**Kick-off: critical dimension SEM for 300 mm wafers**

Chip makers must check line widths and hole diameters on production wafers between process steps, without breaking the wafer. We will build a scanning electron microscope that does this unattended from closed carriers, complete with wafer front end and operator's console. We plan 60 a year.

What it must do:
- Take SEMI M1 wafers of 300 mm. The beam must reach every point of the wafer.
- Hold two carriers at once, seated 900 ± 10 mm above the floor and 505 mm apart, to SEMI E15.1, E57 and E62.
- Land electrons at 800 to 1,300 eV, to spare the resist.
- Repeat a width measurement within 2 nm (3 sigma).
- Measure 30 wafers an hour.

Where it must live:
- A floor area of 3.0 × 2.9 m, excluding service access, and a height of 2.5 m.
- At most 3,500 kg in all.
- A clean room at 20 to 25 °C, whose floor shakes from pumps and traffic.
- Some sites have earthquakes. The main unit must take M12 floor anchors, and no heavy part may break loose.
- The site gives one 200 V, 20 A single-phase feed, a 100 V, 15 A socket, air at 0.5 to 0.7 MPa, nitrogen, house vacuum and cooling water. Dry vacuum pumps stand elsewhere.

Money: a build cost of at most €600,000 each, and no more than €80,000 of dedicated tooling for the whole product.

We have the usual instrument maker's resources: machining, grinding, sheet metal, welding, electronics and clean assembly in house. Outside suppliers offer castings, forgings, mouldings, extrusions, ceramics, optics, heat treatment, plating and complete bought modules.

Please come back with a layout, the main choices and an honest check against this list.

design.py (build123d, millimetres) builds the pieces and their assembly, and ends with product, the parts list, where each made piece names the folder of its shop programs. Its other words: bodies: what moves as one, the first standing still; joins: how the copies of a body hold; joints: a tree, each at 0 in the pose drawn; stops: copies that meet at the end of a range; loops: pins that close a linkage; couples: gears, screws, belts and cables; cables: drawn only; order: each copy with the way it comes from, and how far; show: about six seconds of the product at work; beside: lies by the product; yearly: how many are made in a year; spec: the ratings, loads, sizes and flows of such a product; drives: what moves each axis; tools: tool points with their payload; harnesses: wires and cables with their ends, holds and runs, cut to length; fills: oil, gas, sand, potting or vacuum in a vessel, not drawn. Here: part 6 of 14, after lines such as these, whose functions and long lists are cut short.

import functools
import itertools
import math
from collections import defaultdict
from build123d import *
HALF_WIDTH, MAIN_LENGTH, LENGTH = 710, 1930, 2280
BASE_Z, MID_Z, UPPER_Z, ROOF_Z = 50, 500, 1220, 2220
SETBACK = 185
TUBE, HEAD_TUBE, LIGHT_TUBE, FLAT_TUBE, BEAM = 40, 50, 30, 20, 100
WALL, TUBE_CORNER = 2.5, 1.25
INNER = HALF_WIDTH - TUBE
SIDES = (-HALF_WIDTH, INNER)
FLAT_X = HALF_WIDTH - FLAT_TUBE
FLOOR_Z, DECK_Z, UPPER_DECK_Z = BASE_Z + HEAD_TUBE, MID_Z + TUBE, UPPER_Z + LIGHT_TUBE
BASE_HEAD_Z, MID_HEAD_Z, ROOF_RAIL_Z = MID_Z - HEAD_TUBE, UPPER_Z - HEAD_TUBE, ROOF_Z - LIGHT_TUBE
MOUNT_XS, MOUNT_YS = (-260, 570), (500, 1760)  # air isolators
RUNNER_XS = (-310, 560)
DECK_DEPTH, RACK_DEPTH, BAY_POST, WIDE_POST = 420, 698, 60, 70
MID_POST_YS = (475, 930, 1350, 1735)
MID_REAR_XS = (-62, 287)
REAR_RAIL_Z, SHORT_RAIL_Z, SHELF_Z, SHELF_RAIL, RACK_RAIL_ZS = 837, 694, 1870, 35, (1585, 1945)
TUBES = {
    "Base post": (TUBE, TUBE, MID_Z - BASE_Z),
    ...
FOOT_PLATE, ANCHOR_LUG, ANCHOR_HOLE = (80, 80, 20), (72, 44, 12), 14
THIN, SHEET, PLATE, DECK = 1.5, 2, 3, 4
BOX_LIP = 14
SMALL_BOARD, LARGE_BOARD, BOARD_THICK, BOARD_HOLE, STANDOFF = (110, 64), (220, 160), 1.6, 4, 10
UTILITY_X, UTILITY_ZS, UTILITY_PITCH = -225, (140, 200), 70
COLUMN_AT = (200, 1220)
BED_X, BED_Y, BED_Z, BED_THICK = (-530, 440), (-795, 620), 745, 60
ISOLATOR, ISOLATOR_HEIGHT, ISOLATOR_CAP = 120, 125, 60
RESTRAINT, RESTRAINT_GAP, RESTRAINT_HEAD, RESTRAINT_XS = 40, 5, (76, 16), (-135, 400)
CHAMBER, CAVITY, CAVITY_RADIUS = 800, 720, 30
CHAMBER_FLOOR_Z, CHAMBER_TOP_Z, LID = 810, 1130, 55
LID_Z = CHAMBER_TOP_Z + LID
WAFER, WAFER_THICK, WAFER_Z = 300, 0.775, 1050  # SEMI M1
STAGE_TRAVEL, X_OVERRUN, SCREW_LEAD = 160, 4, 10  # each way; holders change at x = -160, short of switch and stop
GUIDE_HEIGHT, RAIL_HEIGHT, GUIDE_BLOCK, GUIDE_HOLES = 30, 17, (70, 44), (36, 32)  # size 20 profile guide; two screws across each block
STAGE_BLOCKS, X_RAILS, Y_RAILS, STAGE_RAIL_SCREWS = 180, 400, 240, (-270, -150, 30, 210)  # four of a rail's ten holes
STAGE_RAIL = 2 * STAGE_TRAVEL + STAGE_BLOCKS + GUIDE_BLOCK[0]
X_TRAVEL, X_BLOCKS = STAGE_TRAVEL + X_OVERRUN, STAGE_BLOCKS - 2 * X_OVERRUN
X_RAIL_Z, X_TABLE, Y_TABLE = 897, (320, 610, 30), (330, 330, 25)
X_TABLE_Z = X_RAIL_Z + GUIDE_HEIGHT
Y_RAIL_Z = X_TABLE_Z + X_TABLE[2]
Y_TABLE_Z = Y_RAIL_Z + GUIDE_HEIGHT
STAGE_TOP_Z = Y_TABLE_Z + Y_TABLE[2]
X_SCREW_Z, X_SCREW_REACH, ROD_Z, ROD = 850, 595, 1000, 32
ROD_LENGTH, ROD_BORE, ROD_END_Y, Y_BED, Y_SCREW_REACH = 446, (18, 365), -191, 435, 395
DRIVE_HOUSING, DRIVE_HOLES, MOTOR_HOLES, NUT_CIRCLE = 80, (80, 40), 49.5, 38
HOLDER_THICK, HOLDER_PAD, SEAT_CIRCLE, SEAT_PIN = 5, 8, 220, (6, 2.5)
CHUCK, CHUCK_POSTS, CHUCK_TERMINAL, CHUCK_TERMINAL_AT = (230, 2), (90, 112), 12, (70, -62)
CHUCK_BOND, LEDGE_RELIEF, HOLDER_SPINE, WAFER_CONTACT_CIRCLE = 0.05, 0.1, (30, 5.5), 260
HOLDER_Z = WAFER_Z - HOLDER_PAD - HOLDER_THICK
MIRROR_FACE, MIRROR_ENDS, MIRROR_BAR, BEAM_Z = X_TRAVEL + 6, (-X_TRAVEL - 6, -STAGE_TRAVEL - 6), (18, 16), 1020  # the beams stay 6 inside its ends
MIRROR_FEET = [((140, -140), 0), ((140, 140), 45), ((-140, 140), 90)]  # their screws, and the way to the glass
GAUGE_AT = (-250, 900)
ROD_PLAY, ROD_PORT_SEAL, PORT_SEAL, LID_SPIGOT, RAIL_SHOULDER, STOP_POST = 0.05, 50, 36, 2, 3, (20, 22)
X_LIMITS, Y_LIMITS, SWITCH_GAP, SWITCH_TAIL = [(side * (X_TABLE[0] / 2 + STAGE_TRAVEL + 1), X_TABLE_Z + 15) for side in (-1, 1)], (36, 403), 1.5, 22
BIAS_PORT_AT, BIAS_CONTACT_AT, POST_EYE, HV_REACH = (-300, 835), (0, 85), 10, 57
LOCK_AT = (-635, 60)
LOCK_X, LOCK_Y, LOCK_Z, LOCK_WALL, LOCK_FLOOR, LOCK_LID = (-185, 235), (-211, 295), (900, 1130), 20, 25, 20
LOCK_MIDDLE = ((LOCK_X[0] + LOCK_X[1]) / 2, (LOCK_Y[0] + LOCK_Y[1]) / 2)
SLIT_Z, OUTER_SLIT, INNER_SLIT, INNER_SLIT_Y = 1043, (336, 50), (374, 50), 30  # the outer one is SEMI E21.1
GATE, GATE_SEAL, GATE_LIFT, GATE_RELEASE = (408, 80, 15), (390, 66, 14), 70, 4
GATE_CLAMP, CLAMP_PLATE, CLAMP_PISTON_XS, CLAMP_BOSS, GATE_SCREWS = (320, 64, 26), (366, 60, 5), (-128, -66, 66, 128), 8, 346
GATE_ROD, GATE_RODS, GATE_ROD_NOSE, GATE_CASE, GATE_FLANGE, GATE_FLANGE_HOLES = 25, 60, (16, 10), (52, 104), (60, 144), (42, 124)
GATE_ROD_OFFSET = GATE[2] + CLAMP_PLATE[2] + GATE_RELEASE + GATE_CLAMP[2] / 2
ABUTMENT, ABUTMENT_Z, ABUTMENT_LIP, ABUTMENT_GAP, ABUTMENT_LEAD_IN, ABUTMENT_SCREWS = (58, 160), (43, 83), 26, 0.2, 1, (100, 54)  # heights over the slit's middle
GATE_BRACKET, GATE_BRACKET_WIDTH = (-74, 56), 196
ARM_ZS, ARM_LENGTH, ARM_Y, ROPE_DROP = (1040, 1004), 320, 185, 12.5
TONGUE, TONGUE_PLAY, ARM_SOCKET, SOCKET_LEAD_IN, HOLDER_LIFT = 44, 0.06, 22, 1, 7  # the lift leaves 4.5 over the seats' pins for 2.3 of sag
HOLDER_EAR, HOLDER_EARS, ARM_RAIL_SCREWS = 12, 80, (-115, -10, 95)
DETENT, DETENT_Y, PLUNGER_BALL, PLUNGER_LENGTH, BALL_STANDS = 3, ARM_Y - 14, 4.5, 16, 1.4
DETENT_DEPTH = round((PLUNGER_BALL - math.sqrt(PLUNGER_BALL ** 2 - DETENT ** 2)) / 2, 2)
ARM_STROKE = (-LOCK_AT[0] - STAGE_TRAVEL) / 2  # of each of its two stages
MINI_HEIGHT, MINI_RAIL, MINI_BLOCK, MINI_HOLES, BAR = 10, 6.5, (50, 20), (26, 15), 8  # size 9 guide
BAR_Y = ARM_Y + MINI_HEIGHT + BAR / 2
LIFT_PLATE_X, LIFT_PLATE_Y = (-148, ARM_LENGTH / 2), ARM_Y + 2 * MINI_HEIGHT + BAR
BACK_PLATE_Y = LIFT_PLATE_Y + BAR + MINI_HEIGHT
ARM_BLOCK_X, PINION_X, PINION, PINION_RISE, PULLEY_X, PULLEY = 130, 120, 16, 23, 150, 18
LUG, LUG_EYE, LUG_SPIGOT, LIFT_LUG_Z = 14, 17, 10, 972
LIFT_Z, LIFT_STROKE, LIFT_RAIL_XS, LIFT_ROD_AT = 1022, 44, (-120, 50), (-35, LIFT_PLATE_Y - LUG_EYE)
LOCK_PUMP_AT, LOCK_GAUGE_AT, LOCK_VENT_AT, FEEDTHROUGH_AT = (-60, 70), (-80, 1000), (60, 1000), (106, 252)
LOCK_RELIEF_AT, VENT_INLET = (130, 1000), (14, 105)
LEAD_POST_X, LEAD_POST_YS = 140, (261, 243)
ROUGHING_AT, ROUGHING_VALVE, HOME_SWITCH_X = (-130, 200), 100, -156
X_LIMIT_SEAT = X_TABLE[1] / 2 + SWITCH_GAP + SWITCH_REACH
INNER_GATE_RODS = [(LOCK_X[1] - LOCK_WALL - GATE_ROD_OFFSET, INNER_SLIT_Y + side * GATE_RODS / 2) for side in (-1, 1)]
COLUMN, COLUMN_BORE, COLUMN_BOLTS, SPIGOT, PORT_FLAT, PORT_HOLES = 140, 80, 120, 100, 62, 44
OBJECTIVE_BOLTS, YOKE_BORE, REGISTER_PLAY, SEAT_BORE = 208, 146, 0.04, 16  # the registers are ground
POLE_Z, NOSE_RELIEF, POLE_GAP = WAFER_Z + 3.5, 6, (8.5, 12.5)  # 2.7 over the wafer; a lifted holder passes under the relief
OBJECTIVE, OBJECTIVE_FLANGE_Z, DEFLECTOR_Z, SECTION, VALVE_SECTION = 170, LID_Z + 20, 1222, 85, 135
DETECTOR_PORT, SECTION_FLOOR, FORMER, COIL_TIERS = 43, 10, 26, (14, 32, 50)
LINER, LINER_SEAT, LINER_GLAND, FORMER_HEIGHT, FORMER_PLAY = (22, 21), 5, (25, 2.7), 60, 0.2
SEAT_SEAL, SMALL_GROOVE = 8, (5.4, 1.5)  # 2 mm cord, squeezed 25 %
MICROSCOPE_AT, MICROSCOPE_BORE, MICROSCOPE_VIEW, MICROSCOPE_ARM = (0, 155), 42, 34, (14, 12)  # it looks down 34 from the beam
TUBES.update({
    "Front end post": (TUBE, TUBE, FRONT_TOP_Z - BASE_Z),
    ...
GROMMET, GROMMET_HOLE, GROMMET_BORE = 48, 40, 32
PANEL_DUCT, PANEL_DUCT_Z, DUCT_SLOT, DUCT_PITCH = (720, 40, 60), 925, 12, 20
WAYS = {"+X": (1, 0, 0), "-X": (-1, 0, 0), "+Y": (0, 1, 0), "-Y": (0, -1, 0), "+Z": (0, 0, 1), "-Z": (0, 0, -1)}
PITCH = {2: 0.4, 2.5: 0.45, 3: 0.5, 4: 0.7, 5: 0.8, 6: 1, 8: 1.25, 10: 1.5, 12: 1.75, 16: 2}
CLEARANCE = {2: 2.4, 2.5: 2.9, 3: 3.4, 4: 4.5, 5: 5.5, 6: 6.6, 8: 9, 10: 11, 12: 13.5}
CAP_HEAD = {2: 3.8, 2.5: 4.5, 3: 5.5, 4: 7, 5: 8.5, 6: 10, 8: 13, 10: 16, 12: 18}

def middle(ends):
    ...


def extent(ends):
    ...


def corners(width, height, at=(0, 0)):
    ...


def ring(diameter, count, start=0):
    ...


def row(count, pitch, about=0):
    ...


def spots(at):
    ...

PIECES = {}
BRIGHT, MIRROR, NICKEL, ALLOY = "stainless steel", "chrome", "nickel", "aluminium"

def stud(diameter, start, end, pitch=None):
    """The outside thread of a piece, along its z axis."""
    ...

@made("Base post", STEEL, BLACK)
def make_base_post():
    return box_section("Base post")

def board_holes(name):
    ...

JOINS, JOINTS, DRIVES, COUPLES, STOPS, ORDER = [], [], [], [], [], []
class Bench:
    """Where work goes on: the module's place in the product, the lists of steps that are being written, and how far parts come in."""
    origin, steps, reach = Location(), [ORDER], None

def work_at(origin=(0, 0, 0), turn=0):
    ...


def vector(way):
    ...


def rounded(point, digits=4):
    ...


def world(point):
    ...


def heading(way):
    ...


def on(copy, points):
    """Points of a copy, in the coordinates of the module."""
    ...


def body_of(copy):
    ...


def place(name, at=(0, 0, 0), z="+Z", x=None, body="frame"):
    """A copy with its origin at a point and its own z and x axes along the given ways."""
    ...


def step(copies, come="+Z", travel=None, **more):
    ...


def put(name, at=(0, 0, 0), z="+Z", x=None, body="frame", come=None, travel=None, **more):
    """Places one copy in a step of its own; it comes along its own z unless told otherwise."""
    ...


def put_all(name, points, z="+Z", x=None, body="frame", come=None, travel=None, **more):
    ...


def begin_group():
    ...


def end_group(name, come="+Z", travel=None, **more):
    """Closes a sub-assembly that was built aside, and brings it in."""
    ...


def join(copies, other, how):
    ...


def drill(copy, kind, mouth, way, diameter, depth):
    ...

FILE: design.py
def tap(copy, mouth, way, diameter, reach, pitch=None, planned=0):
    """A tapped hole for a thread that goes in by reach: tapped two pitches further, drilled four. Planned: its length, where a made piece screws in."""
    pitch = pitch or PITCH[diameter]
    _, start, along, _, depth = drill(copy, f"thread {pitch}", mouth, way, diameter, reach + 2 * pitch)
    entry = PIECES[copy.rpartition("-")[0]]
    if "folder" in entry:
        drill(copy, "core", mouth, way, round(diameter - pitch, 2), reach + 4 * pitch)
        depth = planned
    thread = {"male": False, "d": diameter, "pitch": pitch, "from": start, "to": rounded(Vector(start) + Vector(along) * depth)}
    if depth and thread not in entry.setdefault("threads", []):
        entry["threads"].append(thread)


def screws(size, points, side, grip, through, into, head="Cap", sink=0, travel=None, aside=None):
    """Screws whose heads lie at points on the given side of the work. They pass grip of the copies "through" (counted from
    that face, with the head sunk by sink) and end in the copy "into". Aside: the way round an obstacle before them."""
    diameter, length = (float(number) if "." in number else int(number) for number in size[1:].split("x"))
    name, out, through = f"{head} screw {size}", vector(side), spots(through)
    PIECES[name] = {"Cap": {"bought": f"ISO4762 {size}", "finish": BRIGHT}, "Button": {"bought": f"ISO7380 {size}", "finish": BRIGHT},
                    "Vented": {"bought": f"vented socket cap screw {size}, A4, for vacuum", "material": "stainless steel 316", "finish": BRIGHT,
                               "threads": stud(diameter, 0, -length)}}[head]
    points, body = [Vector(point) for point in points], body_of(through[0])
    for point in points:
        for copy in through:
            drill(copy, "clearance", point, -out, CLEARANCE[diameter], grip)
        if sink:
            drill(through[0], "counterbore", point, -out, CAP_HEAD[diameter] + (1 if diameter > 3 else 0.5), sink)
        tap(into, point - out * grip, -out, diameter, length + sink - grip)
    way_in = {"path": [rounded(out * (length + sink + 1)), aside]} if aside else {"travel": travel or Bench.reach or length + sink + 20}
    put_all(name, [point - out * sink for point in points], out, body=body, **way_in)


vented = functools.partial(screws, head="Vented")


def screw_in(name, points, side, into, through=(), grip=0, wall=None, aside=None, x=None):
    """Pieces with a stud of their own (pillars, fittings, pins), standing at points on the given side of the work. Wall: its thickness, if the stud passes it."""
    thread, out = PIECES[name]["threads"][0], vector(side)
    reach = -thread["to"][2] - grip
    for point in points:
        for copy in through:
            drill(copy, "clearance", point, -out, CLEARANCE[thread["d"]], grip)
        tap(into, Vector(point) - out * grip, -out, thread["d"], reach, thread["pitch"], (wall or reach) * ("folder" in PIECES[name]))
    free = 1 - thread["to"][2]
    return put_all(name, points, out, x, body_of(into), **({"path": [rounded(out * free), aside]} if aside else {"travel": free}))


def frame_screws(points, side, depth, member, other):
    """Joins two frames wall to wall: the screws go in through holes in the far wall of a tube of the given depth."""
    screws("M6x20", points, side, depth, member, other, sink=depth - WALL)


def earth_screw(member, at, side, diameter=5, **way_in):
    """The screw of an earth point, with room for a ring terminal under its head."""
    tap(member, at, -vector(side), diameter, 2 * diameter - 1)
    return put(f"Button screw M{diameter}x{2 * diameter}", Vector(at) + vector(side), side, travel=20, **way_in)


def above(point, height):
    return (point[0], point[1], point[2] + height)


def level(points, z):
    return [(x, y, z) for x, y in points]


def weldment(members):
    """Lays up a frame from (tube, corners, the side it comes from), with a MIG weld wherever two members butt. Gives the copies by tube."""
    copies, boxes = defaultdict(list), {}
    for name, points, come in members:
        for copy, point in zip(put_all(name, points, come=come), points):
            copies[name].append(copy)
            boxes[copy] = [(low, low + size) for low, size in zip(point, TUBES[name])]
    for (first, a), (second, b) in itertools.combinations(boxes.items(), 2):
        shared = sorted(min(p[1], q[1]) - max(p[0], q[0]) for p, q in zip(a, b))
        if shared[0] == 0 and shared[1] >= 15:
            join(second, first, "weld")
    return copies


def foot_plates(points, member):
    for x, y in points:
        plate = put("Foot plate", (x, y, BASE_Z), come="-Z")
        join(plate, member, "weld")
        tap(plate, (x, y, BASE_Z - FOOT_PLATE[2]), "+Z", 16, FOOT_PLATE[2])


def feet(points, member, lugs="-Y"):
    """Each foot is anchored to the floor through its lug."""
    foot_plates(points, member)
    put_all("Levelling foot", level(points, 0), x=lugs, come="-Z")


def joint(name, kind, on, at, axis, travel=None, **more):
    """A joint that moves the body of its own name."""
    JOINTS.append({"name": name, "type": kind, "on": on, "moves": name, "at": world(at), "axis": heading(axis), **({"range": travel} if travel else {}), **more})


def drive(name, by, rated, peak, speed, brake=False):
    DRIVES.append({"joint": name, "by": list(by), "rated": rated, "peak": peak, "speed": speed, "brake": brake})


def unit(fixed, moving, at, z, bodies, x=None, come=None, travel=None):
    """The two parts of a bought motor or cylinder, which share an origin and go in together."""
    return step([place(name, at, z, x, body) for name, body in zip((fixed, moving), bodies)], come or z, travel)


def open_box(name, size, at, support, fixings=None, screw="M4x8"):
    box = put(f"{name} chassis", at)
    screws(screw, level((fixings or corners(size[0] - 50, size[1] - 40, at))[1:3], at[2] + THIN), "+Z", THIN, box, support, "Button", travel=size[2] + 20)
    return box


def close_box(name, size, at, box, lips=None):
    """lips: the y sides of the two screws, where the lips run along x."""
    cover = put(f"{name} hood", at)
    fixings = corners(size[0] - BOX_LIP - 2, size[1] - 40, at)[::1 if size[1] > 300 else 3]
    if lips:
        fixings = [(x, at[1] + side * (size[1] - BOX_LIP - 2) / 2) for x, side in zip(row(2, size[0] - 40, at[0]), lips)]
    screws("M3x6", level(fixings, at[2] + size[2]), "+Z", THIN, cover, box, "Button")
    return cover


def flanged(name, at, pattern, support, through=(), grip=3, screw="M4x8", **way_in):
    """A bought module on a foot flange 3 thick, held by two screws at opposite corners, which clamp the floor of its enclosure too."""
    module = put(name, at, **way_in)
    screws(screw, level(corners(*pattern, at)[::3], at[2] + 3), "+Z", grip, [module, *through], support, "Button" if screw == "M4x8" else "Cap")
    return module


def board(name, at, side, support, through=(), grip=0):
    face = Plane(Vector(at), vector("+Y" if side == "+X" else "+X"), vector(side))
    spacers = screw_in("Board spacer", [face.from_local_coords(point) for point in board_holes(name)], side, support, through, grip)
    card = put(name, face.origin + face.z_dir * STANDOFF, side)
    join(spacers, card, "snap")
    return card


def grommet(wall, at, side):
    """A grommet in the wall of an enclosure; at: on the wall's outer face, which looks to the given side."""
    drill(wall, "clearance", at, -vector(side), GROMMET_HOLE, THIN)
    eye = put("Grommet", at, side, travel=12)
    join(eye, wall, "snap")
    return eye


def bulkheads(points, side, thick):
    unions = put_all("Bulkhead union", points, side, travel=25)
    put_all("Bulkhead nut", [Vector(point) - vector(side) * thick for point in points], -vector(side), travel=22)
    return unions


# ---------------------------------------------------------------- base frame
base = weldment([
    ("Base sill", [(x, SETBACK + TUBE, BASE_Z) for x in SIDES], "+Z"),
    ("Base cross beam", [(-INNER, y - BEAM / 2, BASE_Z) for y in MOUNT_YS], "+Z"),
    ("Base runner", [(x, MOUNT_YS[0] + BEAM / 2, BASE_Z) for x in RUNNER_XS], "+Z"),
    ("Base post", [(x, SETBACK, BASE_Z) for x in SIDES], "+Z"),
    ("Base post", [(x, MAIN_LENGTH - TUBE, BASE_Z) for x in SIDES], "+Z"),
    ("Base rear sill", [(-INNER, SETBACK, BASE_Z)], "+Z"),
    ("Cross rail", [(-INNER, MAIN_LENGTH - TUBE, BASE_Z)], "+Z"),
    ("Base leg", [(x, y - HEAD_TUBE / 2, FLOOR_Z) for x in RUNNER_XS for y in MOUNT_YS], "+Z"),
    ("Base cross beam", [(-INNER, y - BEAM / 2, BASE_HEAD_Z) for y in MOUNT_YS], "+Z"),
    ("Base runner", [(x, MOUNT_YS[0] + BEAM / 2, BASE_HEAD_Z) for x in RUNNER_XS], "+Z"),
    ("Base head rail", [(x, SETBACK + TUBE, BASE_HEAD_Z) for x in SIDES], "+Z"),
    ("Cross head rail", [(-INNER, y, BASE_HEAD_Z) for y in (SETBACK, MAIN_LENGTH - TUBE)], "+Z"),
])
cross_sills, isolator_beams = base["Base cross beam"][:2], base["Base cross beam"][2:]
restraint_plates = []
for y, sill, beam, lugs in zip(MOUNT_YS, cross_sills, isolator_beams, ("-Y", "+Y")):
    feet([(x, y) for x in (-610, MOUNT_XS[0], 610)], sill, lugs)
    restraint_plates += put_all("Foot plate", [(x, y, MID_Z) for x in RESTRAINT_XS], "-Z", come="+Z")
    join(restraint_plates[-2:], beam, "weld")
drip_tray = put("Drip tray", (middle(RUNNER_XS) + 25, middle(MOUNT_YS), FLOOR_Z), come="+X")
for x, y, sill in zip((450, -150), (MOUNT_YS[0] + 37, MOUNT_YS[1] - 37), cross_sills):
    screws("M5x10", [(x, y, FLOOR_Z + SHEET)], "+Z", SHEET, drip_tray, sill, "Button", travel=150)
anchor = put("Anchor plate", (604, 338, BASE_Z + TUBE), come="+X")
screws("M6x20", [(690, y, BASE_Z + TUBE + 6) for y in (255, 420)], "+Z", 6, anchor, base["Base sill"][1])
utility_plate = put("Utility plate", (UTILITY_X, SETBACK + 38, BASE_Z + TUBE), come="-Y")
screws("M5x10", [(x, SETBACK + 16, BASE_Z + TUBE + SHEET) for x in row(2, 200, UTILITY_X)], "+Z", SHEET, utility_plate, base["Base rear sill"][0], "Button")
UTILITY_INLETS = [(x, SETBACK + 36, z) for z in UTILITY_ZS for x in row(3, UTILITY_PITCH, UTILITY_X)]
utilities = bulkheads(UTILITY_INLETS, "-Y", SHEET)
ledge = put("Hose ledge", (-525, SETBACK, BASE_Z), come="-Y")
screws("M5x10", [(x, SETBACK - PLATE, BASE_Z + 22) for x in (-640, -380)], "-Y", PLATE, ledge, base["Base rear sill"][0], "Button")

# ---------------------------------------------------------------- middle frame and front bay
begin_group()
mid = weldment([
    ("Mid sill", [(x, TUBE, MID_Z) for x in SIDES], "+Z"),
    ("Cross rail", [(-INNER, DECK_DEPTH - TUBE, MID_Z)], "+Z"),
    ("Mid corner post", [(x, 0, MID_Z) for x in SIDES], "+Z"),
    ("Mid corner post", [(x, MAIN_LENGTH - TUBE, MID_Z) for x in SIDES], "+Z"),
    ("Cross rail", [(-INNER, y, MID_Z) for y in (MAIN_LENGTH - TUBE, 0)], "+Z"),
    ("Mid wide post", [(INNER, MID_POST_YS[0], DECK_Z), *[(-HALF_WIDTH, MID_POST_YS[k], DECK_Z) for k in (1, 3)]], "+Z"),
    ("Mid flat post", [(FLAT_X, MID_POST_YS[1], DECK_Z)], "+Z"),
    ("Mid light post", [(FLAT_X, MID_POST_YS[2], DECK_Z)], "+Z"),
    ("Mid post", [(INNER, MID_POST_YS[3], DECK_Z), (MID_REAR_XS[0], 0, DECK_Z)], "+Z"),
    ("Mid rear post", [(MID_REAR_XS[1], 0, DECK_Z)], "+Z"),
    ("Mid short rail", [(INNER, MID_POST_YS[2] + TUBE, SHORT_RAIL_Z)], "+X"),
    ("Mid rear rail", [(MID_REAR_XS[0] + TUBE, 0, REAR_RAIL_Z)], "-Y"),
    ("Mid head rail", [(INNER, TUBE, MID_HEAD_Z)], "+Z"),
    ("Mid short head", [(INNER, MID_POST_YS[3] + TUBE, MID_HEAD_Z)], "+Z"),
    ("Mid left head", [(-HALF_WIDTH, TUBE, MID_HEAD_Z)], "+Z"),
    ("Mid rear head right", [(MID_REAR_XS[1], 0, MID_HEAD_Z)], "+Z"),
    ("Mid rear head left", [(-INNER, 0, MID_HEAD_Z)], "+Z"),
    ("Cross head rail", [(-INNER, MAIN_LENGTH - TUBE, MID_HEAD_Z)], "+Z"),
])
end_group("middle frame")
for x, sill, rail in zip(SIDES, mid["Mid sill"], base["Base head rail"]):
    frame_screws([(x + TUBE / 2, y, DECK_Z) for y in (620, 1650)], "+Z", TUBE, sill, rail)

begin_group()
BAY_RAIL_ZS = (BASE_Z, MID_Z, UPPER_Z - TUBE)
bay = weldment([
    ("Bay post", [(x, LENGTH - BAY_POST, BASE_Z) for x in SIDES], "+Z"),
    ("Cross rail", [(-INNER, LENGTH - TUBE, z) for z in BAY_RAIL_ZS], "+Y"),
    ("Bay side rail", [(x, MAIN_LENGTH + BAY_POST, z) for x in SIDES for z in BAY_RAIL_ZS], "-Y"),
    ("Bay post", [(x, MAIN_LENGTH, BASE_Z) for x in SIDES], "-Y"),
])
feet([(x, LENGTH - TUBE) for x in (-610, 610)], bay["Cross rail"][0])
end_group("front bay", "+Y")
for x, post, low, high in zip(SIDES, bay["Bay post"][2:], base["Base post"][2:], mid["Mid corner post"][2:]):
    for z, other in ((250, low), (1050, high)):
        frame_screws([(x + TUBE / 2, MAIN_LENGTH + BAY_POST, z)], "+Y", BAY_POST, post, other)

# ---------------------------------------------------------------- forelines, air and power
DAMPER_AT = (375, 1820)
begin_group()
damper = put("Damper base", (*DAMPER_AT, FLOOR_Z))
foreline_block = put("Foreline block", (*DAMPER_AT, FLOOR_Z + 45))
FORELINE_PORTS = [(x, DAMPER_AT[1] - 95, FLOOR_Z + 85) for x in row(2, 110, DAMPER_AT[0])]
foreline_stubs = put_all("Foreline stub", FORELINE_PORTS, "+Y", come="-Y")
roughing_stub = put("Foreline stub", (DAMPER_AT[0] - 140, DAMPER_AT[1], FLOOR_Z + 85), "+X", come="-X")
join([*foreline_stubs, roughing_stub], foreline_block, "weld")
vented("M8x60", [(x, DAMPER_AT[1] + 50, FLOOR_Z + 125) for x in row(2, 190, DAMPER_AT[0])], "+Z", 80, foreline_block, damper, sink=30)
foreline_valves = [flanged("Foreline valve", (x, DAMPER_AT[1], FLOOR_Z + 125), (60, 60), foreline_block) for x in row(2, 110, DAMPER_AT[0])]
end_group("foreline damper", path=[(0, 0, 20), (0, -300, 0), (600, 0, 0)])
vented("M8x60", [(x, DAMPER_AT[1] - 75, FLOOR_Z + 45) for x in row(2, 220, DAMPER_AT[0])], "+Z", 45, damper, cross_sills[1])
regulator = flanged("Air regulator", (450, 1330, FLOOR_Z + SHEET), (56, 66), drip_tray)

work_at((0, MAIN_LENGTH, (MID_Z + UPPER_Z) / 2))
power_plate = put("Power plate", z="+Y", travel=150)
for z, rail in ((-340, mid["Cross rail"][1]), (335, mid["Cross head rail"][0])):
    screws("M5x10", [(x, PLATE, z) for x in row(2, 840)], "+Y", PLATE, power_plate, rail, "Button")
switchgear = {}
for z, devices in ((190, (("Main breaker", -340), ("Contactor", -260), ("Safety relay", -205), ("Control supply", -100), ("Terminal strip", 200))),
                   (-80, (("Servo drive", -340), ("Servo drive", -270), ("Servo drive", -200), ("Motion controller", 100)))):
    rail = put("Mounting rail", (0, PLATE, z), "+Y", travel=150)
    screws("M4x8", [(x, PLATE + 1, z) for x in row(2, 780)], "+Y", 1, rail, power_plate, "Button")
    for name, x in devices:
        device = put(name, (x, PLATE, z), "+Y", travel=140)
        join(device, rail, "snap")
        switchgear[device] = Vector(world((x, PLATE, z)))
work_at()
panel_duct = put("Panel duct", (0, MAIN_LENGTH + PLATE, PANEL_DUCT_Z), "+Y", travel=150)
screws("M4x8", on(panel_duct, [(x, 0, 2) for x in row(2, 500)]), "+Y", 2, panel_duct, power_plate, "Button", travel=100)


# ---------------------------------------------------------------- bed and chamber
def guide(rail, runner, at, side, along, offsets, bodies, come=None, travel=None):
    """A profile rail with its blocks at the given distances from its middle. Gives the rail, then the blocks."""
    runners = [place(runner, Vector(at) + vector(along) * offset, side, along, bodies[1]) for offset in offsets]
    return step([place(rail, at, side, along, bodies[0]), *runners], come or side, travel)


def sealed(at, side, seal="Port seal"):
    """The O-ring of a port, in its groove."""
    return put(seal, Vector(at) - vector(side) * 0.8, side, travel=40)


def bearing(at, side, shaft, seat, travel=None, kind="Bearing"):
    # Only a tail bearing's outer ring has interference; its inner ring floats, and the thrust pair is a push fit held by nut and retainer
    inner, outer = unit(f"{kind} inner ring", f"{kind} outer ring", at, side, (body_of(shaft), body_of(seat)), travel=travel)
    join(inner, shaft, "press")
    join(outer, seat, "press")


def screw_drive(axis, screw, nut, at, side, wall, lead, vacuum=False):
    """Housing, paired bearings, coupling and servo on the driven end of a ball screw, which turns as its axis moves."""
    at, out, rotor = Vector(at), vector(side), body_of(screw)
    begin_group()
    housing = put("Drive housing", at, side)
    if vacuum:
        join(put("Shaft seal", at, side, come=-out), housing, "press")  # its rubber case is 0.2 oversize
    end_group(f"{axis} housing", side, 90)
    screws("M6x20", on(housing, level(corners(*DRIVE_HOLES), 12)), side, 12, housing, wall)
    bearing(at + out * 10, side, screw, housing, 90, "Thrust")
    put("Bearing nut", at + out * 26, side, body=rotor, travel=90)
    put("Bearing retainer", at + out * 26, side, travel=90)
    coupling = put("Coupling", at + out * 38, side, body=rotor, travel=90)
    case, shaft = unit("Servo case", "Servo shaft", at + out * DRIVE_HOUSING, side, ("frame", rotor), travel=60)
    join([screw, shaft], coupling, "clamp")
    screws("M4x16", on(case, level(corners(MOTOR_HOLES, MOTOR_HOLES), 8)), side, 8, case, housing)
    joint(rotor, "hinge", "frame", at + out * 18, side)
    COUPLES.append({"follows": rotor, "drive": axis, "ratio": 360 / lead, "between": [screw, nut], "unit": True})
    thrust = round(2 * math.pi * 0.64 * 0.9 / lead * 1000)
    drive(axis, (case, shaft), thrust, 3 * thrust, 25 * lead, brake=True)
    return case


def end_stops(axis, travel, faces, strikers, support):
    """A post at each end of an axis, just beyond the points that the faces of its strikers reach."""
    beyond = (Vector(faces[1]) - faces[0]).normalized() * STOP_POST[0] / 2
    posts = screw_in("End stop", [Vector(faces[0]) - beyond, Vector(faces[1]) + beyond], "+Z", support)
    STOPS.extend({"joint": axis, "at": limit, "between": [striker, post]} for limit, striker, post in zip(travel, strikers, posts))


def lifting_threads(copy, points, side, diameter):
    """Tapped holes for eye bolts."""
    for point in points:
        tap(copy, point, -vector(side), diameter, 1.5 * diameter)


def cable_post(at, side, along, support):
    """A post that holds a lead in the vacuum. Gives the hold."""
    post, = screw_in("Cable post", [at], side, support, x=along)
    return {"by": post, "at": world(Vector(at) + vector(side) * POST_EYE), "along": heading(along)}


def wafer_holder(body, come):
    """A holder with its chuck bonded on, just proud of the ledge, and the two sprung points that give the wafer its bias."""
    begin_group()
    holder = put("Wafer holder", (0, 0, HOLDER_Z), body=body)
    join(put("Wafer chuck", (0, 0, WAFER_Z), body=body), holder, "glue")
    screw_in("Wafer contact", level(ring(WAFER_CONTACT_CIRCLE, 3, 90)[1:], HOLDER_Z + HOLDER_THICK), "+Z", holder)
    end_group(f"holder on {body}", come)
    return holder


def wall_port(name, at, side, wall):
    """A KF25 fitting on a flat wall, under the two halves of its clamp."""
    put("Small centring ring", at, side, travel=60)
    fitting = put(name, Vector(at) + vector(side) * 3.9, side, travel=60)
    for x in ("+X", "-X"):
        half = put("Wall clamp", at, side, x, come=vector(side).cross(vector(x)), travel=40)
        screws("M5x20", on(half, level(ring(48, 6, 30)[:3], 12)), side, 12, half, wall, travel=21)
    return fitting


def turbo(name, at, flange, circle, count, size, vessel):
    put(f"{name} ring", at, "-Z")
    pump = put(name, above(at, -3.9), "-Z")
    screws(size, on(pump, level(ring(circle, count, 180 / count), flange)), "-Z", flange + 3.9, pump, vessel)
    return pump


work_at()
MOUNTS = [(x, y) for y in MOUNT_YS for x in MOUNT_XS]
isolators = put_all("Air isolator", level(MOUNTS, MID_Z))
for k, isolator in enumerate(isolators):
    screws("M8x20", level(corners(140, 60, MOUNTS[k])[::3], MID_Z + 12), "+Z", 12, isolator, isolator_beams[k // 2])
isolator_caps = put_all("Isolator cap", level(MOUNTS, MID_Z + ISOLATOR_HEIGHT))

work_at((*COLUMN_AT, 0))
begin_group()
chamber = put("Chamber", (0, 0, BED_Z))
WALL_AT, X_RANGE, Y_RANGE = CHAMBER / 2, [-X_TRAVEL, X_TRAVEL], [-STAGE_TRAVEL, STAGE_TRAVEL]
for side in (-1, 1):
    lifting_threads(chamber, [(x, side * WALL_AT, 1040) for x in row(2, CAVITY)], (0, side, 0), 16)

# X axis: a ball screw in the vacuum, turned from outside through a shaft seal
Bench.reach = 400
x_blocks = []
for y in row(2, X_RAILS):
    bearer = put("Rail bearer", (0, y, CHAMBER_FLOOR_Z))
    vented("M8x60", [(x, y, X_RAIL_Z) for x in row(2, 360)], "+Z", X_RAIL_Z - CHAMBER_FLOOR_Z, bearer, chamber, sink=40)
    rail, *runners = guide("Stage rail", "Stage block", (0, y, X_RAIL_Z), "+Z", "+X", row(2, X_BLOCKS), ("frame", "stage x"))
    vented("M5x20", [(x, y, X_RAIL_Z + RAIL_HEIGHT) for x in STAGE_RAIL_SCREWS], "+Z", RAIL_HEIGHT, rail, bearer, sink=7)
    x_blocks += runners
RAIL_ENDS = [(x, 0, 0) for x in row(2, STAGE_RAIL)]
end_stops("stage x", X_RANGE, on(rail, RAIL_ENDS), runners, bearer)
bias_feedthrough, = screw_in("HV feedthrough", [(BIAS_PORT_AT[0], WALL_AT, BIAS_PORT_AT[1])], "+Y", chamber, aside=(0, 80, 0))
bias_posts = [cable_post((-75, 55, CHAMBER_FLOOR_Z), "+Z", "+X", chamber)]
begin_group()
x_screw, x_nut = step([place("X screw", (-WALL_AT, 0, X_SCREW_Z), "-X", body="x screw"), place("Stage nut", (-15, 0, X_SCREW_Z), "-X", body="stage x")])
nut_bracket = put("Nut bracket", (0, 0, X_SCREW_Z), body="stage x", come="+X")
vented("M4x16", on(x_nut, level(ring(NUT_CIRCLE, 2, 45), 10)), "-X", 10, x_nut, nut_bracket)
TAIL_X = X_SCREW_REACH - WALL_AT
tail_block = place("Tail block", (TAIL_X, 0, X_SCREW_Z))
bearing((TAIL_X, 0, X_SCREW_Z), "+X", x_screw, tail_block)
step([tail_block], "+X")
end_group("x screw", path=[(105, 0, 0), (0, 0, 400)])
vented("M8x60", [(TAIL_X + 10, y, X_SCREW_Z + 20) for y in row(2, 50)], "+Z", X_SCREW_Z + 20 - CHAMBER_FLOOR_Z, tail_block, chamber, sink=11)
begin_group()
x_table = put("X table", (0, 0, X_TABLE_Z), body="stage x")
bias_posts += [cable_post((0, 55, X_TABLE_Z), "-Z", "+X", x_table), cable_post((-40, 45, Y_RAIL_Z), "+Z", "+Y", x_table)]
end_group("x table")
for runner in x_blocks:
    vented("M5x20", on(runner, level(corners(*GUIDE_HOLES)[::3], GUIDE_HEIGHT + X_TABLE[2])), "+Z", X_TABLE[2], x_table, runner, sink=16)
vented("M5x20", [(0, y, Y_RAIL_Z) for y in row(2, 44)], "+Z", X_TABLE[2], x_table, nut_bracket, sink=20)
joint("stage x", "slide", "frame", (0, 0, X_TABLE_Z), "+X", X_RANGE)

# Y axis: a sealed push rod, whose cross guide lets the table move in x
y_blocks = []
for x in row(2, Y_RAILS):
    rail, *runners = guide("Stage rail", "Stage block", (x, 0, Y_RAIL_Z), "+Z", "+Y", row(2, STAGE_BLOCKS), ("stage x", "stage y"))
    vented("M5x20", [(x, y, Y_RAIL_Z + RAIL_HEIGHT) for y in STAGE_RAIL_SCREWS], "+Z", RAIL_HEIGHT, rail, x_table, sink=7)
    y_blocks += runners
end_stops("stage y", Y_RANGE, on(rail, RAIL_ENDS), runners, x_table)
x_limits = screw_in("Vacuum switch", [(x, X_LIMIT_SEAT, z) for x, z in X_LIMITS], "+Y", chamber, aside=(0, 120, 0))
Bench.reach = None
sealed((-WALL_AT, 0, X_SCREW_Z), "-X")
x_motor = screw_drive("stage x", x_screw, x_nut, (-WALL_AT, 0, X_SCREW_Z), "-X", chamber, SCREW_LEAD, vacuum=True)
sealed((0, -WALL_AT, ROD_Z), "-Y", "Rod port seal")
begin_group()
y_bed = put("Y drive bed", (0, -WALL_AT, ROD_Z), "-Y")
join(put("Rod bush", (0, -WALL_AT - 8, ROD_Z), "-Y", come="+Y"), y_bed, "press")
join(put("Rod seal", (0, -WALL_AT, ROD_Z), "-Y", come="+Y"), y_bed, "press")
y_limits = screw_in("Inductive switch", on(y_bed, [(0, -50, z) for z in Y_LIMITS]), "-Z", y_bed)
end_group("y drive bed", "-Y")
screws("M8x30", [(x, -WALL_AT - 20, z) for x, z in corners(128, 56, (0, ROD_Z - 7))], "-Y", 20, y_bed, chamber)
push_rod = put("Push rod", (0, ROD_END_Y, ROD_Z), "-Y", body="push rod", travel=700)
y_screw, y_nut = step([place("Y screw", (0, -WALL_AT - Y_BED, ROD_Z), "-Y", body="y screw"), place("Stage nut", (0, ROD_END_Y - ROD_LENGTH, ROD_Z), "-Y", body="push rod")], "-Y", 450)
screws("M4x16", on(y_nut, level(ring(NUT_CIRCLE, 2, 45), 10)), "-Y", 10, y_nut, push_rod, travel=260)
yoke = put("Rod yoke", (0, ROD_END_Y, ROD_Z), "-Y", body="push rod", come="+Z")
vented("M4x16", [(x, ROD_END_Y + 10, ROD_Z) for x in row(2, 16)], "+Y", 10, yoke, push_rod, sink=4.5)
begin_group()
y_table = put("Y table", (0, 0, Y_TABLE_Z), body="stage y")
rail, cross_block = guide("Cross guide rail", "Cross guide block", (0, -Y_TABLE[1] / 2, ROD_Z), "-Y", "+X", [0], ("stage y", "push rod"))
vented("M3x8", [(x, -Y_TABLE[1] / 2 - 10, ROD_Z) for x in row(4, 80)], "-Y", 10, rail, y_table, sink=7)
bar_mirror = put("Bar mirror", (0, 0, STAGE_TOP_Z), body="stage y")
vented("M3x8", [(*at, STAGE_TOP_Z + 3) for at, _ in MIRROR_FEET], "+Z", 3, bar_mirror, y_table)
seats = put_all("Holder seat", level(ring(SEAT_CIRCLE, 3, 90), STAGE_TOP_Z), body="stage y")
join(seats, y_table, "glue")
bias_contact, = screw_in("Bias contact", [(*BIAS_CONTACT_AT, STAGE_TOP_Z)], "+Z", y_table, aside=(0, 0, 60))
screw_in("Earth contact", [(*CHUCK_TERMINAL_AT, STAGE_TOP_Z)], "+Z", y_table, aside=(0, 0, 60))
bias_posts.append(cable_post((45, 75, Y_TABLE_Z), "-Z", "+Y", y_table))
end_group("y table")
for runner in y_blocks:
    vented("M5x20", on(runner, level(corners(*GUIDE_HOLES)[::3], GUIDE_HEIGHT + Y_TABLE[2])), "+Z", Y_TABLE[2], y_table, runner, sink=11, travel=300)
vented("M3x8", [(x, ROD_END_Y, z) for x, z in corners(46, 25, (0, ROD_Z))[::3]], "-Y", 10, yoke, cross_block, sink=6)
stage_holder = wafer_holder("stage y", "+Z")
JOINS.extend([stage_holder, seat, "rests"] for seat in seats)
stage_wafer = put("Wafer", (0, 0, WAFER_Z), body="stage y")
join(stage_wafer, stage_holder, "rests")
joint("stage y", "slide", "stage x", (0, 0, Y_TABLE_Z), "+Y", Y_RANGE)
joint("push rod", "slide", "frame", (0, -WALL_AT, ROD_Z), "+Y", Y_RANGE)
LOOPS = [{"type": "slot", "between": ["stage y", "push rod"], "at": world((0, ROD_END_Y + 16, ROD_Z)), "axis": WAYS["+Z"], "along": WAYS["+X"]}]
y_motor = screw_drive("push rod", y_screw, y_nut, (0, -WALL_AT - Y_BED, ROD_Z), "-Y", y_bed, SCREW_LEAD)

interferometers = []
for at, side in (((WALL_AT, 0, BEAM_Z), "+X"), ((0, WALL_AT, BEAM_Z), "+Y")):
    sealed(at, side)
    interferometers.append(put("Interferometer", at, side))
    screws("M4x16", on(interferometers[-1], level(ring(62, 3, 90), 8)), side, 8, interferometers[-1], chamber)
chamber_gauge = wall_port("Vacuum gauge", (GAUGE_AT[0], -WALL_AT, GAUGE_AT[1]), "-Y", chamber)
bed = put("Bed", (0, 0, BED_Z), come="-Z")
screws("M10x35", level(corners(600, 600), BED_Z - BED_THICK), "-Z", BED_THICK, bed, chamber, sink=40)
chamber_pump = turbo("Chamber pump", (0, 0, BED_Z), 16, 200, 8, "M10x35", chamber)
duct = put("Wiring duct", (BED_X[1] - 20, -350, BED_Z - BED_THICK), "-Z")
screws("M4x8", on(duct, [(0, y, 2) for y in row(2, 160)]), "-Z", 2, duct, bed, "Button", travel=100)
put("Chamber seal", (0, 0, CHAMBER_TOP_Z))
begin_group()
lid = put("Chamber lid", (0, 0, CHAMBER_TOP_Z))
sealed((*MICROSCOPE_AT, CHAMBER_TOP_Z - LID_SPIGOT), "-Z", "Rod port seal")
microscope = put("Optical microscope", (*MICROSCOPE_AT, LID_Z), come="-Z")
vented("M4x16", on(microscope, level(ring(68, 3, 90), -LID - LID_SPIGOT - 8)), "-Z", 8, microscope, lid)
end_group("chamber lid")
vented("M8x60", level(ring(CHAMBER - 28, 4), LID_Z), "+Z", LID, lid, chamber, sink=9)  # they squeeze the seal; the air adds 54 kN
lifting_threads(lid, level(corners(620, 620), LID_Z), "+Z", 16)

# ---------------------------------------------------------------- load lock
LOCK_ORIGIN = (COLUMN_AT[0] + LOCK_AT[0], COLUMN_AT[1] + LOCK_AT[1], 0)
work_at(LOCK_ORIGIN)


def gate_valve(name, seat_x, y, support):
    """One air line shuts the gate and one opens it; each reaches the clamp through a hollow rod. Sequence valves let the clamp close only when
    the lift is up, and the lift fall only when the clamp is back. Springs set the lift's end lock and the clamp's wedge, and only pressure in the
    opening line frees them: without air or current a shut gate stays clamped at any pressure across it, and an open one stays down."""
    lift, clamp, rod_x = f"{name} lift", f"{name} clamp", seat_x - GATE_ROD_OFFSET
    cylinder, rod = unit("Gate cylinder", "Gate rod", (rod_x, y, LOCK_Z[0]), "-Z", ("frame", lift), travel=160)
    screws("M8x20", on(cylinder, level(corners(*GATE_FLANGE_HOLES), 10)), "-Z", 10, cylinder, support)
    begin_group()
    gate = put("Gate", (seat_x, y, SLIT_Z), "-X", body=clamp)
    join(put("Gate seal", (seat_x, y, SLIT_Z), "+X", body=clamp), gate, "glue")  # vulcanised in
    case, piston = unit("Clamp cylinder", "Clamp piston", (rod_x + GATE_CLAMP[2] / 2, y, SLIT_Z), "-X", (lift, clamp))
    vented("M4x16", [(seat_x - GATE[2] - CLAMP_BOSS, v, SLIT_Z) for v in row(2, GATE_SCREWS, y)], "-X", CLAMP_BOSS, piston, gate)
    end_group(name, travel=140)
    vented("M8x60", [(rod_x, v, SLIT_Z + GATE_CLAMP[1] / 2) for v in row(2, GATE_RODS, y)], "+Z", GATE_CLAMP[1] - GATE_ROD_NOSE[1], case, rod, sink=8)
    joint(lift, "slide", "frame", (rod_x, y, LOCK_Z[0]), "-Z", [0, GATE_LIFT], after={clamp: GATE_RELEASE})
    joint(clamp, "slide", lift, (rod_x, y, SLIT_Z), "-X", [0, GATE_RELEASE])
    drive(lift, (cylinder, rod), 1090, 1090, 100)  # 1250 N of air at 0.5 MPa, less bellows and seals
    drive(clamp, (case, piston), 3300, 3300, 20)  # 3900 N of air, less bellows and seals: 3.7 N on each mm of the seal
    return cylinder


def gate_abutment(seat_x, y, wall, come, aside=None):
    """It is fitted over the raised gate, and leads the clamp's force back into the wall that the gate seals on."""
    abutment = put("Gate abutment", (seat_x, y, SLIT_Z), come=come)
    vented("M8x60", on(abutment, [(-ABUTMENT[0], v, ABUTMENT_SCREWS[1]) for v in row(2, ABUTMENT_SCREWS[0])]), "-X", ABUTMENT[0], abutment, wall, sink=9, aside=aside)


def mini_screws(runner, plate, side, thick):
    vented("M3x8", on(runner, level(corners(*MINI_HOLES)[::3], MINI_HEIGHT + thick)), side, thick, plate, runner, sink=thick - 4.7)


begin_group()
lock = put("Lock body", (0, 0, LOCK_Z[0]))
lifting_threads(lock, [(LOCK_X[1] - LOCK_WALL / 2, y, LOCK_Z[1]) for y in row(2, extent(LOCK_Y) + 30, LOCK_MIDDLE[1])], "+Z", 8)
lead_posts = [cable_post((LEAD_POST_X, y, LOCK_Z[0] + LOCK_FLOOR), "+Z", "-X", lock) for y in LEAD_POST_YS]
begin_group()
back_plate = put("Back plate", (0, BACK_PLATE_Y, LOCK_Z[0] + LOCK_FLOOR))
lift_blocks = []
for x in LIFT_RAIL_XS:
    rail, runner = guide("Lift rail", "Mini block", (x, BACK_PLATE_Y, LIFT_Z + 15), "-Y", "+Z", [-15], ("frame", "exchanger lift"))
    vented("M3x8", on(rail, [(u, 0, MINI_RAIL) for u in row(2, 100)]), "-Y", MINI_RAIL, rail, back_plate, sink=3.3)
    lift_blocks.append(runner)
begin_group()
lift_plate = put("Lift plate", (0, LIFT_PLATE_Y, LIFT_Z), body="exchanger lift")
lift_lug = put("Rod lug", (LIFT_ROD_AT[0], LIFT_PLATE_Y, LIFT_LUG_Z), "-Y", "+Z", "exchanger lift")
join(lift_lug, lift_plate, "press")
screw_in("Rope anchor", [(ARM_BLOCK_X, LIFT_PLATE_Y, z) for z in (ARM_ZS[0] - ROPE_DROP, ARM_ZS[1] + ROPE_DROP)], "-Y", lift_plate)
end_group("lift plate", "-Y")
for runner in lift_blocks:
    mini_screws(runner, lift_plate, "-Y", BAR)
joint("exchanger lift", "slide", "frame", (*LIFT_ROD_AT, LIFT_Z), "+Z", [0, LIFT_STROKE])

# Each arm telescopes: the pinion drives the slide bar, and two wire ropes over its pulleys carry the arm twice as far
CABLES, arms = [], []

for name, z, up, lifted in (("upper", ARM_ZS[0], 1, HOLDER_LIFT), ("lower", ARM_ZS[1], -1, ARM_ZS[0] - ARM_ZS[1])):
    slide, arm_body, rotor, top = f"{name} slide", f"{name} arm", f"{name} pinion", (0, 0, up)
    begin_group()
    bar = put("Slide bar", (0, BAR_Y, z), top, (up, 0, 0), slide)
    outer_rail, fixed_block = guide("Arm rail", "Mini block", (0, BAR_Y + BAR / 2, z), "+Y", (up, 0, 0), [up * ARM_BLOCK_X], (slide, "exchanger lift"))
    inner_rail, arm_block = guide("Arm rail", "Mini block", (0, BAR_Y - BAR / 2, z), "-Y", (-up, 0, 0), [up * ARM_BLOCK_X], (slide, arm_body))
    for rail, side in ((outer_rail, "+Y"), (inner_rail, "-Y")):
        vented("M3x8", on(rail, [(up * x, 0, MINI_RAIL) for x in ARM_RAIL_SCREWS]), side, MINI_RAIL, rail, bar, sink=3.3)
    stop_offset = (MINI_BLOCK[0] + CAP_HEAD[2]) / 2
    for limit, x in ((0, ARM_BLOCK_X + stop_offset), (ARM_STROKE, ARM_BLOCK_X - ARM_STROKE - stop_offset)):  # a stop screw at each end of the rail
        at = (x, BAR_Y + BAR / 2 + MINI_RAIL, z)
        tap(outer_rail, at, "-Y", 2, 5)
        STOPS.append({"joint": slide, "at": limit, "between": [put("Vented screw M2x5", at, "+Y", body=slide, travel=20), fixed_block]})
    rack = put("Arm rack", (0, BAR_Y, z + 10 * up), top, body=slide)
    vented("M3x8", on(rack, [(x, 0, 5) for x in row(2, 270)]), top, 5, rack, bar, sink=3.3)
    for x in row(2, 2 * PULLEY_X):
        screw_in("Rope pulley", [(x, BAR_Y, z - 10 * up)], (0, 0, -up), bar)
        way, rope_z = math.copysign(1, x), z - ROPE_DROP * up
        CABLES.append({"d": 0.6, "finish": BRIGHT, "through": [
            ["exchanger lift", world((ARM_BLOCK_X, BAR_Y + PULLEY / 2, rope_z)), (way, 0, 0)], [slide, world((x, BAR_Y + PULLEY / 2, rope_z)), (way, 0, 0)],
            [slide, world((x + way * PULLEY / 2, BAR_Y, rope_z)), (0, -1, 0)], [slide, world((x, BAR_Y - PULLEY / 2, rope_z)), (-way, 0, 0)],
            [arm_body, world((-ARM_BLOCK_X, BAR_Y - PULLEY / 2, rope_z)), (-way, 0, 0)]]})
    begin_group()
    arm = put("Exchange arm", (0, ARM_Y, z), body=arm_body)
    screw_in("Rope anchor", [(-ARM_BLOCK_X, ARM_Y, rope_z)], "+Y", arm)
    end_group(f"{arm_body} with anchor", "-Y")
    mini_screws(arm_block, arm, "-Y", 10)
    drill(arm, f"thread {PITCH[8]}", (0, DETENT_Y, z + 10), "-Z", 8, 10)
    arms.append((arm, put("Ball plunger", (0, DETENT_Y, z - ARM_ZS[0] + HOLDER_Z + HOLDER_THICK + BALL_STANDS - DETENT_DEPTH), body=arm_body)))
    end_group(arm_body, "-Y")
    mini_screws(fixed_block, lift_plate, "+Y", BAR)
    axle = (PINION_X, LIFT_PLATE_Y + BAR, z + up * PINION_RISE)
    case, shaft = unit("Stepper case", "Stepper shaft", axle, "+Y", ("exchanger lift", rotor))
    vented("M3x8", [(x, LIFT_PLATE_Y, axle[2] + 11.5 * up) for x in row(2, 23, PINION_X)], "-Y", BAR, lift_plate, case, sink=3.3)
    pinion = put("Arm pinion", (PINION_X, BAR_Y, axle[2]), "+Y", body=rotor, come="-Y")
    join(pinion, shaft, "press")
    clear_way = {"inner gate clamp": GATE_RELEASE, "inner gate lift": GATE_LIFT, "exchanger lift": lifted, "stage x": STAGE_TRAVEL}
    joint(slide, "slide", "exchanger lift", (ARM_BLOCK_X, BAR_Y, z), "+X", [0, ARM_STROKE], after=clear_way)
    joint(arm_body, "slide", slide, (-ARM_BLOCK_X, ARM_Y, z), "+X", [0, ARM_STROKE])
    joint(rotor, "hinge", "exchanger lift", axle, "+Y")
    COUPLES.append({"follows": rotor, "drive": slide, "ratio": -up * 360 / (math.pi * PINION), "between": [pinion, rack], "unit": True})
    COUPLES.append({"follows": arm_body, "drive": slide, "ratio": 1, "cable": True})
    drive(slide, (case, shaft), 12, 15, 100)
lock_holder = wafer_holder("upper arm", "-Y")
join(lock_holder, arms[0][1], "snap")  # a ball detent, which the stage's y axis overcomes with about 12 N
end_group("exchanger")
vented("M5x20", [(x, BACK_PLATE_Y + 28, LOCK_Z[0] + LOCK_FLOOR + 10) for x in LIFT_RAIL_XS], "+Z", 10, back_plate, lock, travel=300)
sealed((*LIFT_ROD_AT, LOCK_Z[0]), "-Z")
lift_case, lift_rod = unit("Lift actuator", "Lift rod", (*LIFT_ROD_AT, LOCK_Z[0]), "-Z", ("frame", "exchanger lift"))
screws("M5x20", on(lift_case, [(0, v, 10) for v in row(2, 62)]), "-Z", 10, lift_case, lock)
tap(lift_lug, (*LIFT_ROD_AT, LIFT_LUG_Z - LUG / 2), "+Z", 6, LUG)
drive("exchanger lift", (lift_case, lift_rod), 200, 300, 20, brake=True)  # its screw locks itself
for at in level(INNER_GATE_RODS, LOCK_Z[0]):
    sealed(at, "-Z")
inner_gate_cylinder = gate_valve("inner gate", LOCK_X[1] - LOCK_WALL, INNER_SLIT_Y, lock)
gate_abutment(LOCK_X[1] - LOCK_WALL, INNER_SLIT_Y, lock, "+Z", (0, 0, 150))
arm_feedthrough, = screw_in("Feedthrough", [(*FEEDTHROUGH_AT, LOCK_Z[0])], "-Z", lock)
lock_pump = turbo("Lock pump", (*LOCK_PUMP_AT, LOCK_Z[0]), 12, 110, 4, "M8x30", lock)
lock_gauge = wall_port("Vacuum gauge", (LOCK_GAUGE_AT[0], LOCK_Y[0], LOCK_GAUGE_AT[1]), "-Y", lock)
vent_valve, = screw_in("Vent valve", [(LOCK_VENT_AT[0], LOCK_Y[0], LOCK_VENT_AT[1])], "-Y", lock)
# The gauge's atmosphere switch ends the vent; should it fail, the relief valve keeps the lock under 5 kPa
screw_in("Relief valve", [(LOCK_RELIEF_AT[0], LOCK_Y[0], LOCK_RELIEF_AT[1])], "-Y", lock)
# The dry pump roughs the lock to 0.5 mbar past the running turbo, whose inlet and foreline valves are shut meanwhile; the chamber is roughed through the inner gate
sealed((*ROUGHING_AT, LOCK_Z[0]), "-Z")
roughing_valve = put("Roughing valve", (*ROUGHING_AT, LOCK_Z[0]), "-Z")
screws("M4x16", on(roughing_valve, level(corners(60, 60)[::3], 8)), "-Z", 8, roughing_valve, lock)
# Only the arm at the slit's height may run. One switch sees that it is home, which frees gates, lift and stage; the other sees its holder
home_switch, = screw_in("Vacuum switch", [(HOME_SWITCH_X, LOCK_Y[1], SLIT_Z)], "+Y", lock, aside=(0, 100, 0))
holder_switch, = screw_in("Holder switch", [(0, LOCK_Y[0], SLIT_Z)], "-Y", lock, aside=(0, -100, 0))
put("Lock seal", (*LOCK_MIDDLE, LOCK_Z[1]))
lock_lid = put("Lock lid", (*LOCK_MIDDLE, LOCK_Z[1]))
screws("M5x20", level(corners(extent(LOCK_X) - 20, extent(LOCK_Y) - 20, LOCK_MIDDLE), LOCK_Z[1] + LOCK_LID), "+Z", LOCK_LID, lock_lid, lock, sink=9)
put("Gate seal", (LOCK_X[1], INNER_SLIT_Y, SLIT_Z), "+X")
end_group("load lock", path=[(-3, 0, 0), (0, 400, 0)])
screws("M8x30", [(LOCK_X[1] - LOCK_WALL, y, z) for y, z in corners(extent(LOCK_Y) + 30, 160, (LOCK_MIDDLE[1], middle(LOCK_Z)))], "-X", LOCK_WALL, lock, chamber)
end_group("vacuum core", travel=900)
work_at()
for point, cap, isolator in zip(level(MOUNTS, BED_Z), isolator_caps, isolators):
    screws("M12x120", [point], "+Z", BED_THICK + ISOLATOR_CAP, [bed, cap], isolator, sink=16)
restraints = put_all("Restraint post", [on(plate, [(0, 0, -FOOT_PLATE[2])])[0] for plate in restraint_plates])
for point in on(restraints[0], level(ring(RESTRAINT_HEAD[0] - 15, 2), BED_Z + RESTRAINT_GAP + RESTRAINT_HEAD[1] - MID_Z - FOOT_PLATE[2])):
    drill(restraints[0], f"thread {PITCH[8]}", point, "-Z", 8, RESTRAINT_HEAD[1])  # transport lock: two shipping screws in each head clamp the bed on its emptied isolators
work_at(LOCK_ORIGIN)
begin_group()
gate_bracket = put("Gate bracket", (LOCK_X[0], 0, LOCK_Z[0]))
outer_gate_cylinder = gate_valve("outer gate", LOCK_X[0], 0, gate_bracket)
end_group("outer gate valve", "-X")
screws("M10x35", [(LOCK_X[0] + 12, y, LOCK_Z[0] - LOCK_FLOOR) for y in row(2, GATE_BRACKET_WIDTH - 30)], "-Z", LOCK_FLOOR, gate_bracket, lock, sink=8)
gate_abutment(LOCK_X[0], 0, lock, "-X")

# ---------------------------------------------------------------- electron column
work_at((*COLUMN_AT, 0))


def stack(name, z, turn, below, height, size, seal=True):
    """A column section on its O-ring, drawn down by four long screws; the patterns of neighbours are turned against each other."""
    if seal:
        put("Column seal", (0, 0, z - 3.8))
    section = step([name])[0] if "-" in name else put(name, (0, 0, z))
    screws(size, level(ring(COLUMN_BOLTS, 4, 45 + turn * 13), z + height), "+Z", height, section, below, sink=7)
    return section


def on_port(name, z, side, housing):
    at = vector(side) * PORT_FLAT + (0, 0, z)
    sealed(at, side)
    fitting = put(name, at, side)
    for point in on(fitting, level(corners(PORT_HOLES, PORT_HOLES), 8)):
        screws("M4x16", [point], side, 8, fitting, housing, aside=(0, math.copysign(400, point.Y), 0))
    return fitting


def coils(former, z, sides, name="Deflection coil"):
    wound = [put(name, vector(side) * FORMER / 2 + (0, 0, z), side, vector("+Z").cross(vector(side)), travel=60) for side in sides]
    join(wound, former, "glue")
    return wound


def pole_spacer(z, yoke):
    put("Bonnet seal", (0, 0, z + SMALL_GROOVE[1] / 2))
    join(put("Pole spacer", (0, 0, z)), yoke, "press")
    put("Pole seal", (0, 0, z + 9.35))


def stand_screws(stand, z, housing):
    vented("M3x8", level(ring(48, 2, 45), z + 5), "+Z", 5, stand, housing, travel=120)


put("Objective seal", (0, 0, LID_Z - 0.8))
objective = put("Objective yoke", (0, 0, POLE_Z))
screws("M8x30", level(ring(OBJECTIVE_BOLTS, 6), OBJECTIVE_FLANGE_Z), "+Z", 20, objective, lid)
pole_spacer(POLE_Z + POLE_GAP[0], objective)
begin_group()
pole = put("Objective pole", (0, 0, POLE_Z))
join(put("Objective coil", (0, 0, OBJECTIVE_FLANGE_Z - 10), come="-Z"), pole, "glue")
end_group("objective pole")
screws("M5x20", level(ring(164, 4), DEFLECTOR_Z), "+Z", DEFLECTOR_Z - OBJECTIVE_FLANGE_Z, pole, objective, sink=5.5)
# The liner is sealed into pole and deflector housing, so that former, coils and leads lie outside the vacuum
former_z = DEFLECTOR_Z - 3
put("Pole seal", (0, 0, former_z - LINER_GLAND[1] / 2))
liner = put("Liner tube", (0, 0, former_z - LINER_SEAT))
former = put("Coil former", (0, 0, former_z))
stand_screws(former, former_z, pole)
put("Pole seal", (0, 0, former_z + FORMER_HEIGHT + FORMER_PLAY + LINER_GLAND[1] / 2))
COIL_SIDES = ("+X", "-X", "+Y", "-Y")
STIGMATOR_SIDES = [rounded((*way, 0), 12) for way in ring(2, 8)]  # two quadrupoles, 45 degrees apart
coil_tiers = [coils(former, DEFLECTOR_Z - 3 + z, COIL_SIDES) for z in COIL_TIERS[:2]]  # lower and upper scan; their offsets shift and tilt the beam onto the objective's axis
stigmator_coils = coils(former, DEFLECTOR_Z - 3 + COIL_TIERS[2], STIGMATOR_SIDES, "Stigmator coil")
deflector = stack("Deflector housing", DEFLECTOR_Z, 1, pole, SECTION, "M6x90", seal=False)
begin_group()  # the booster only slips in, and draws out for cleaning
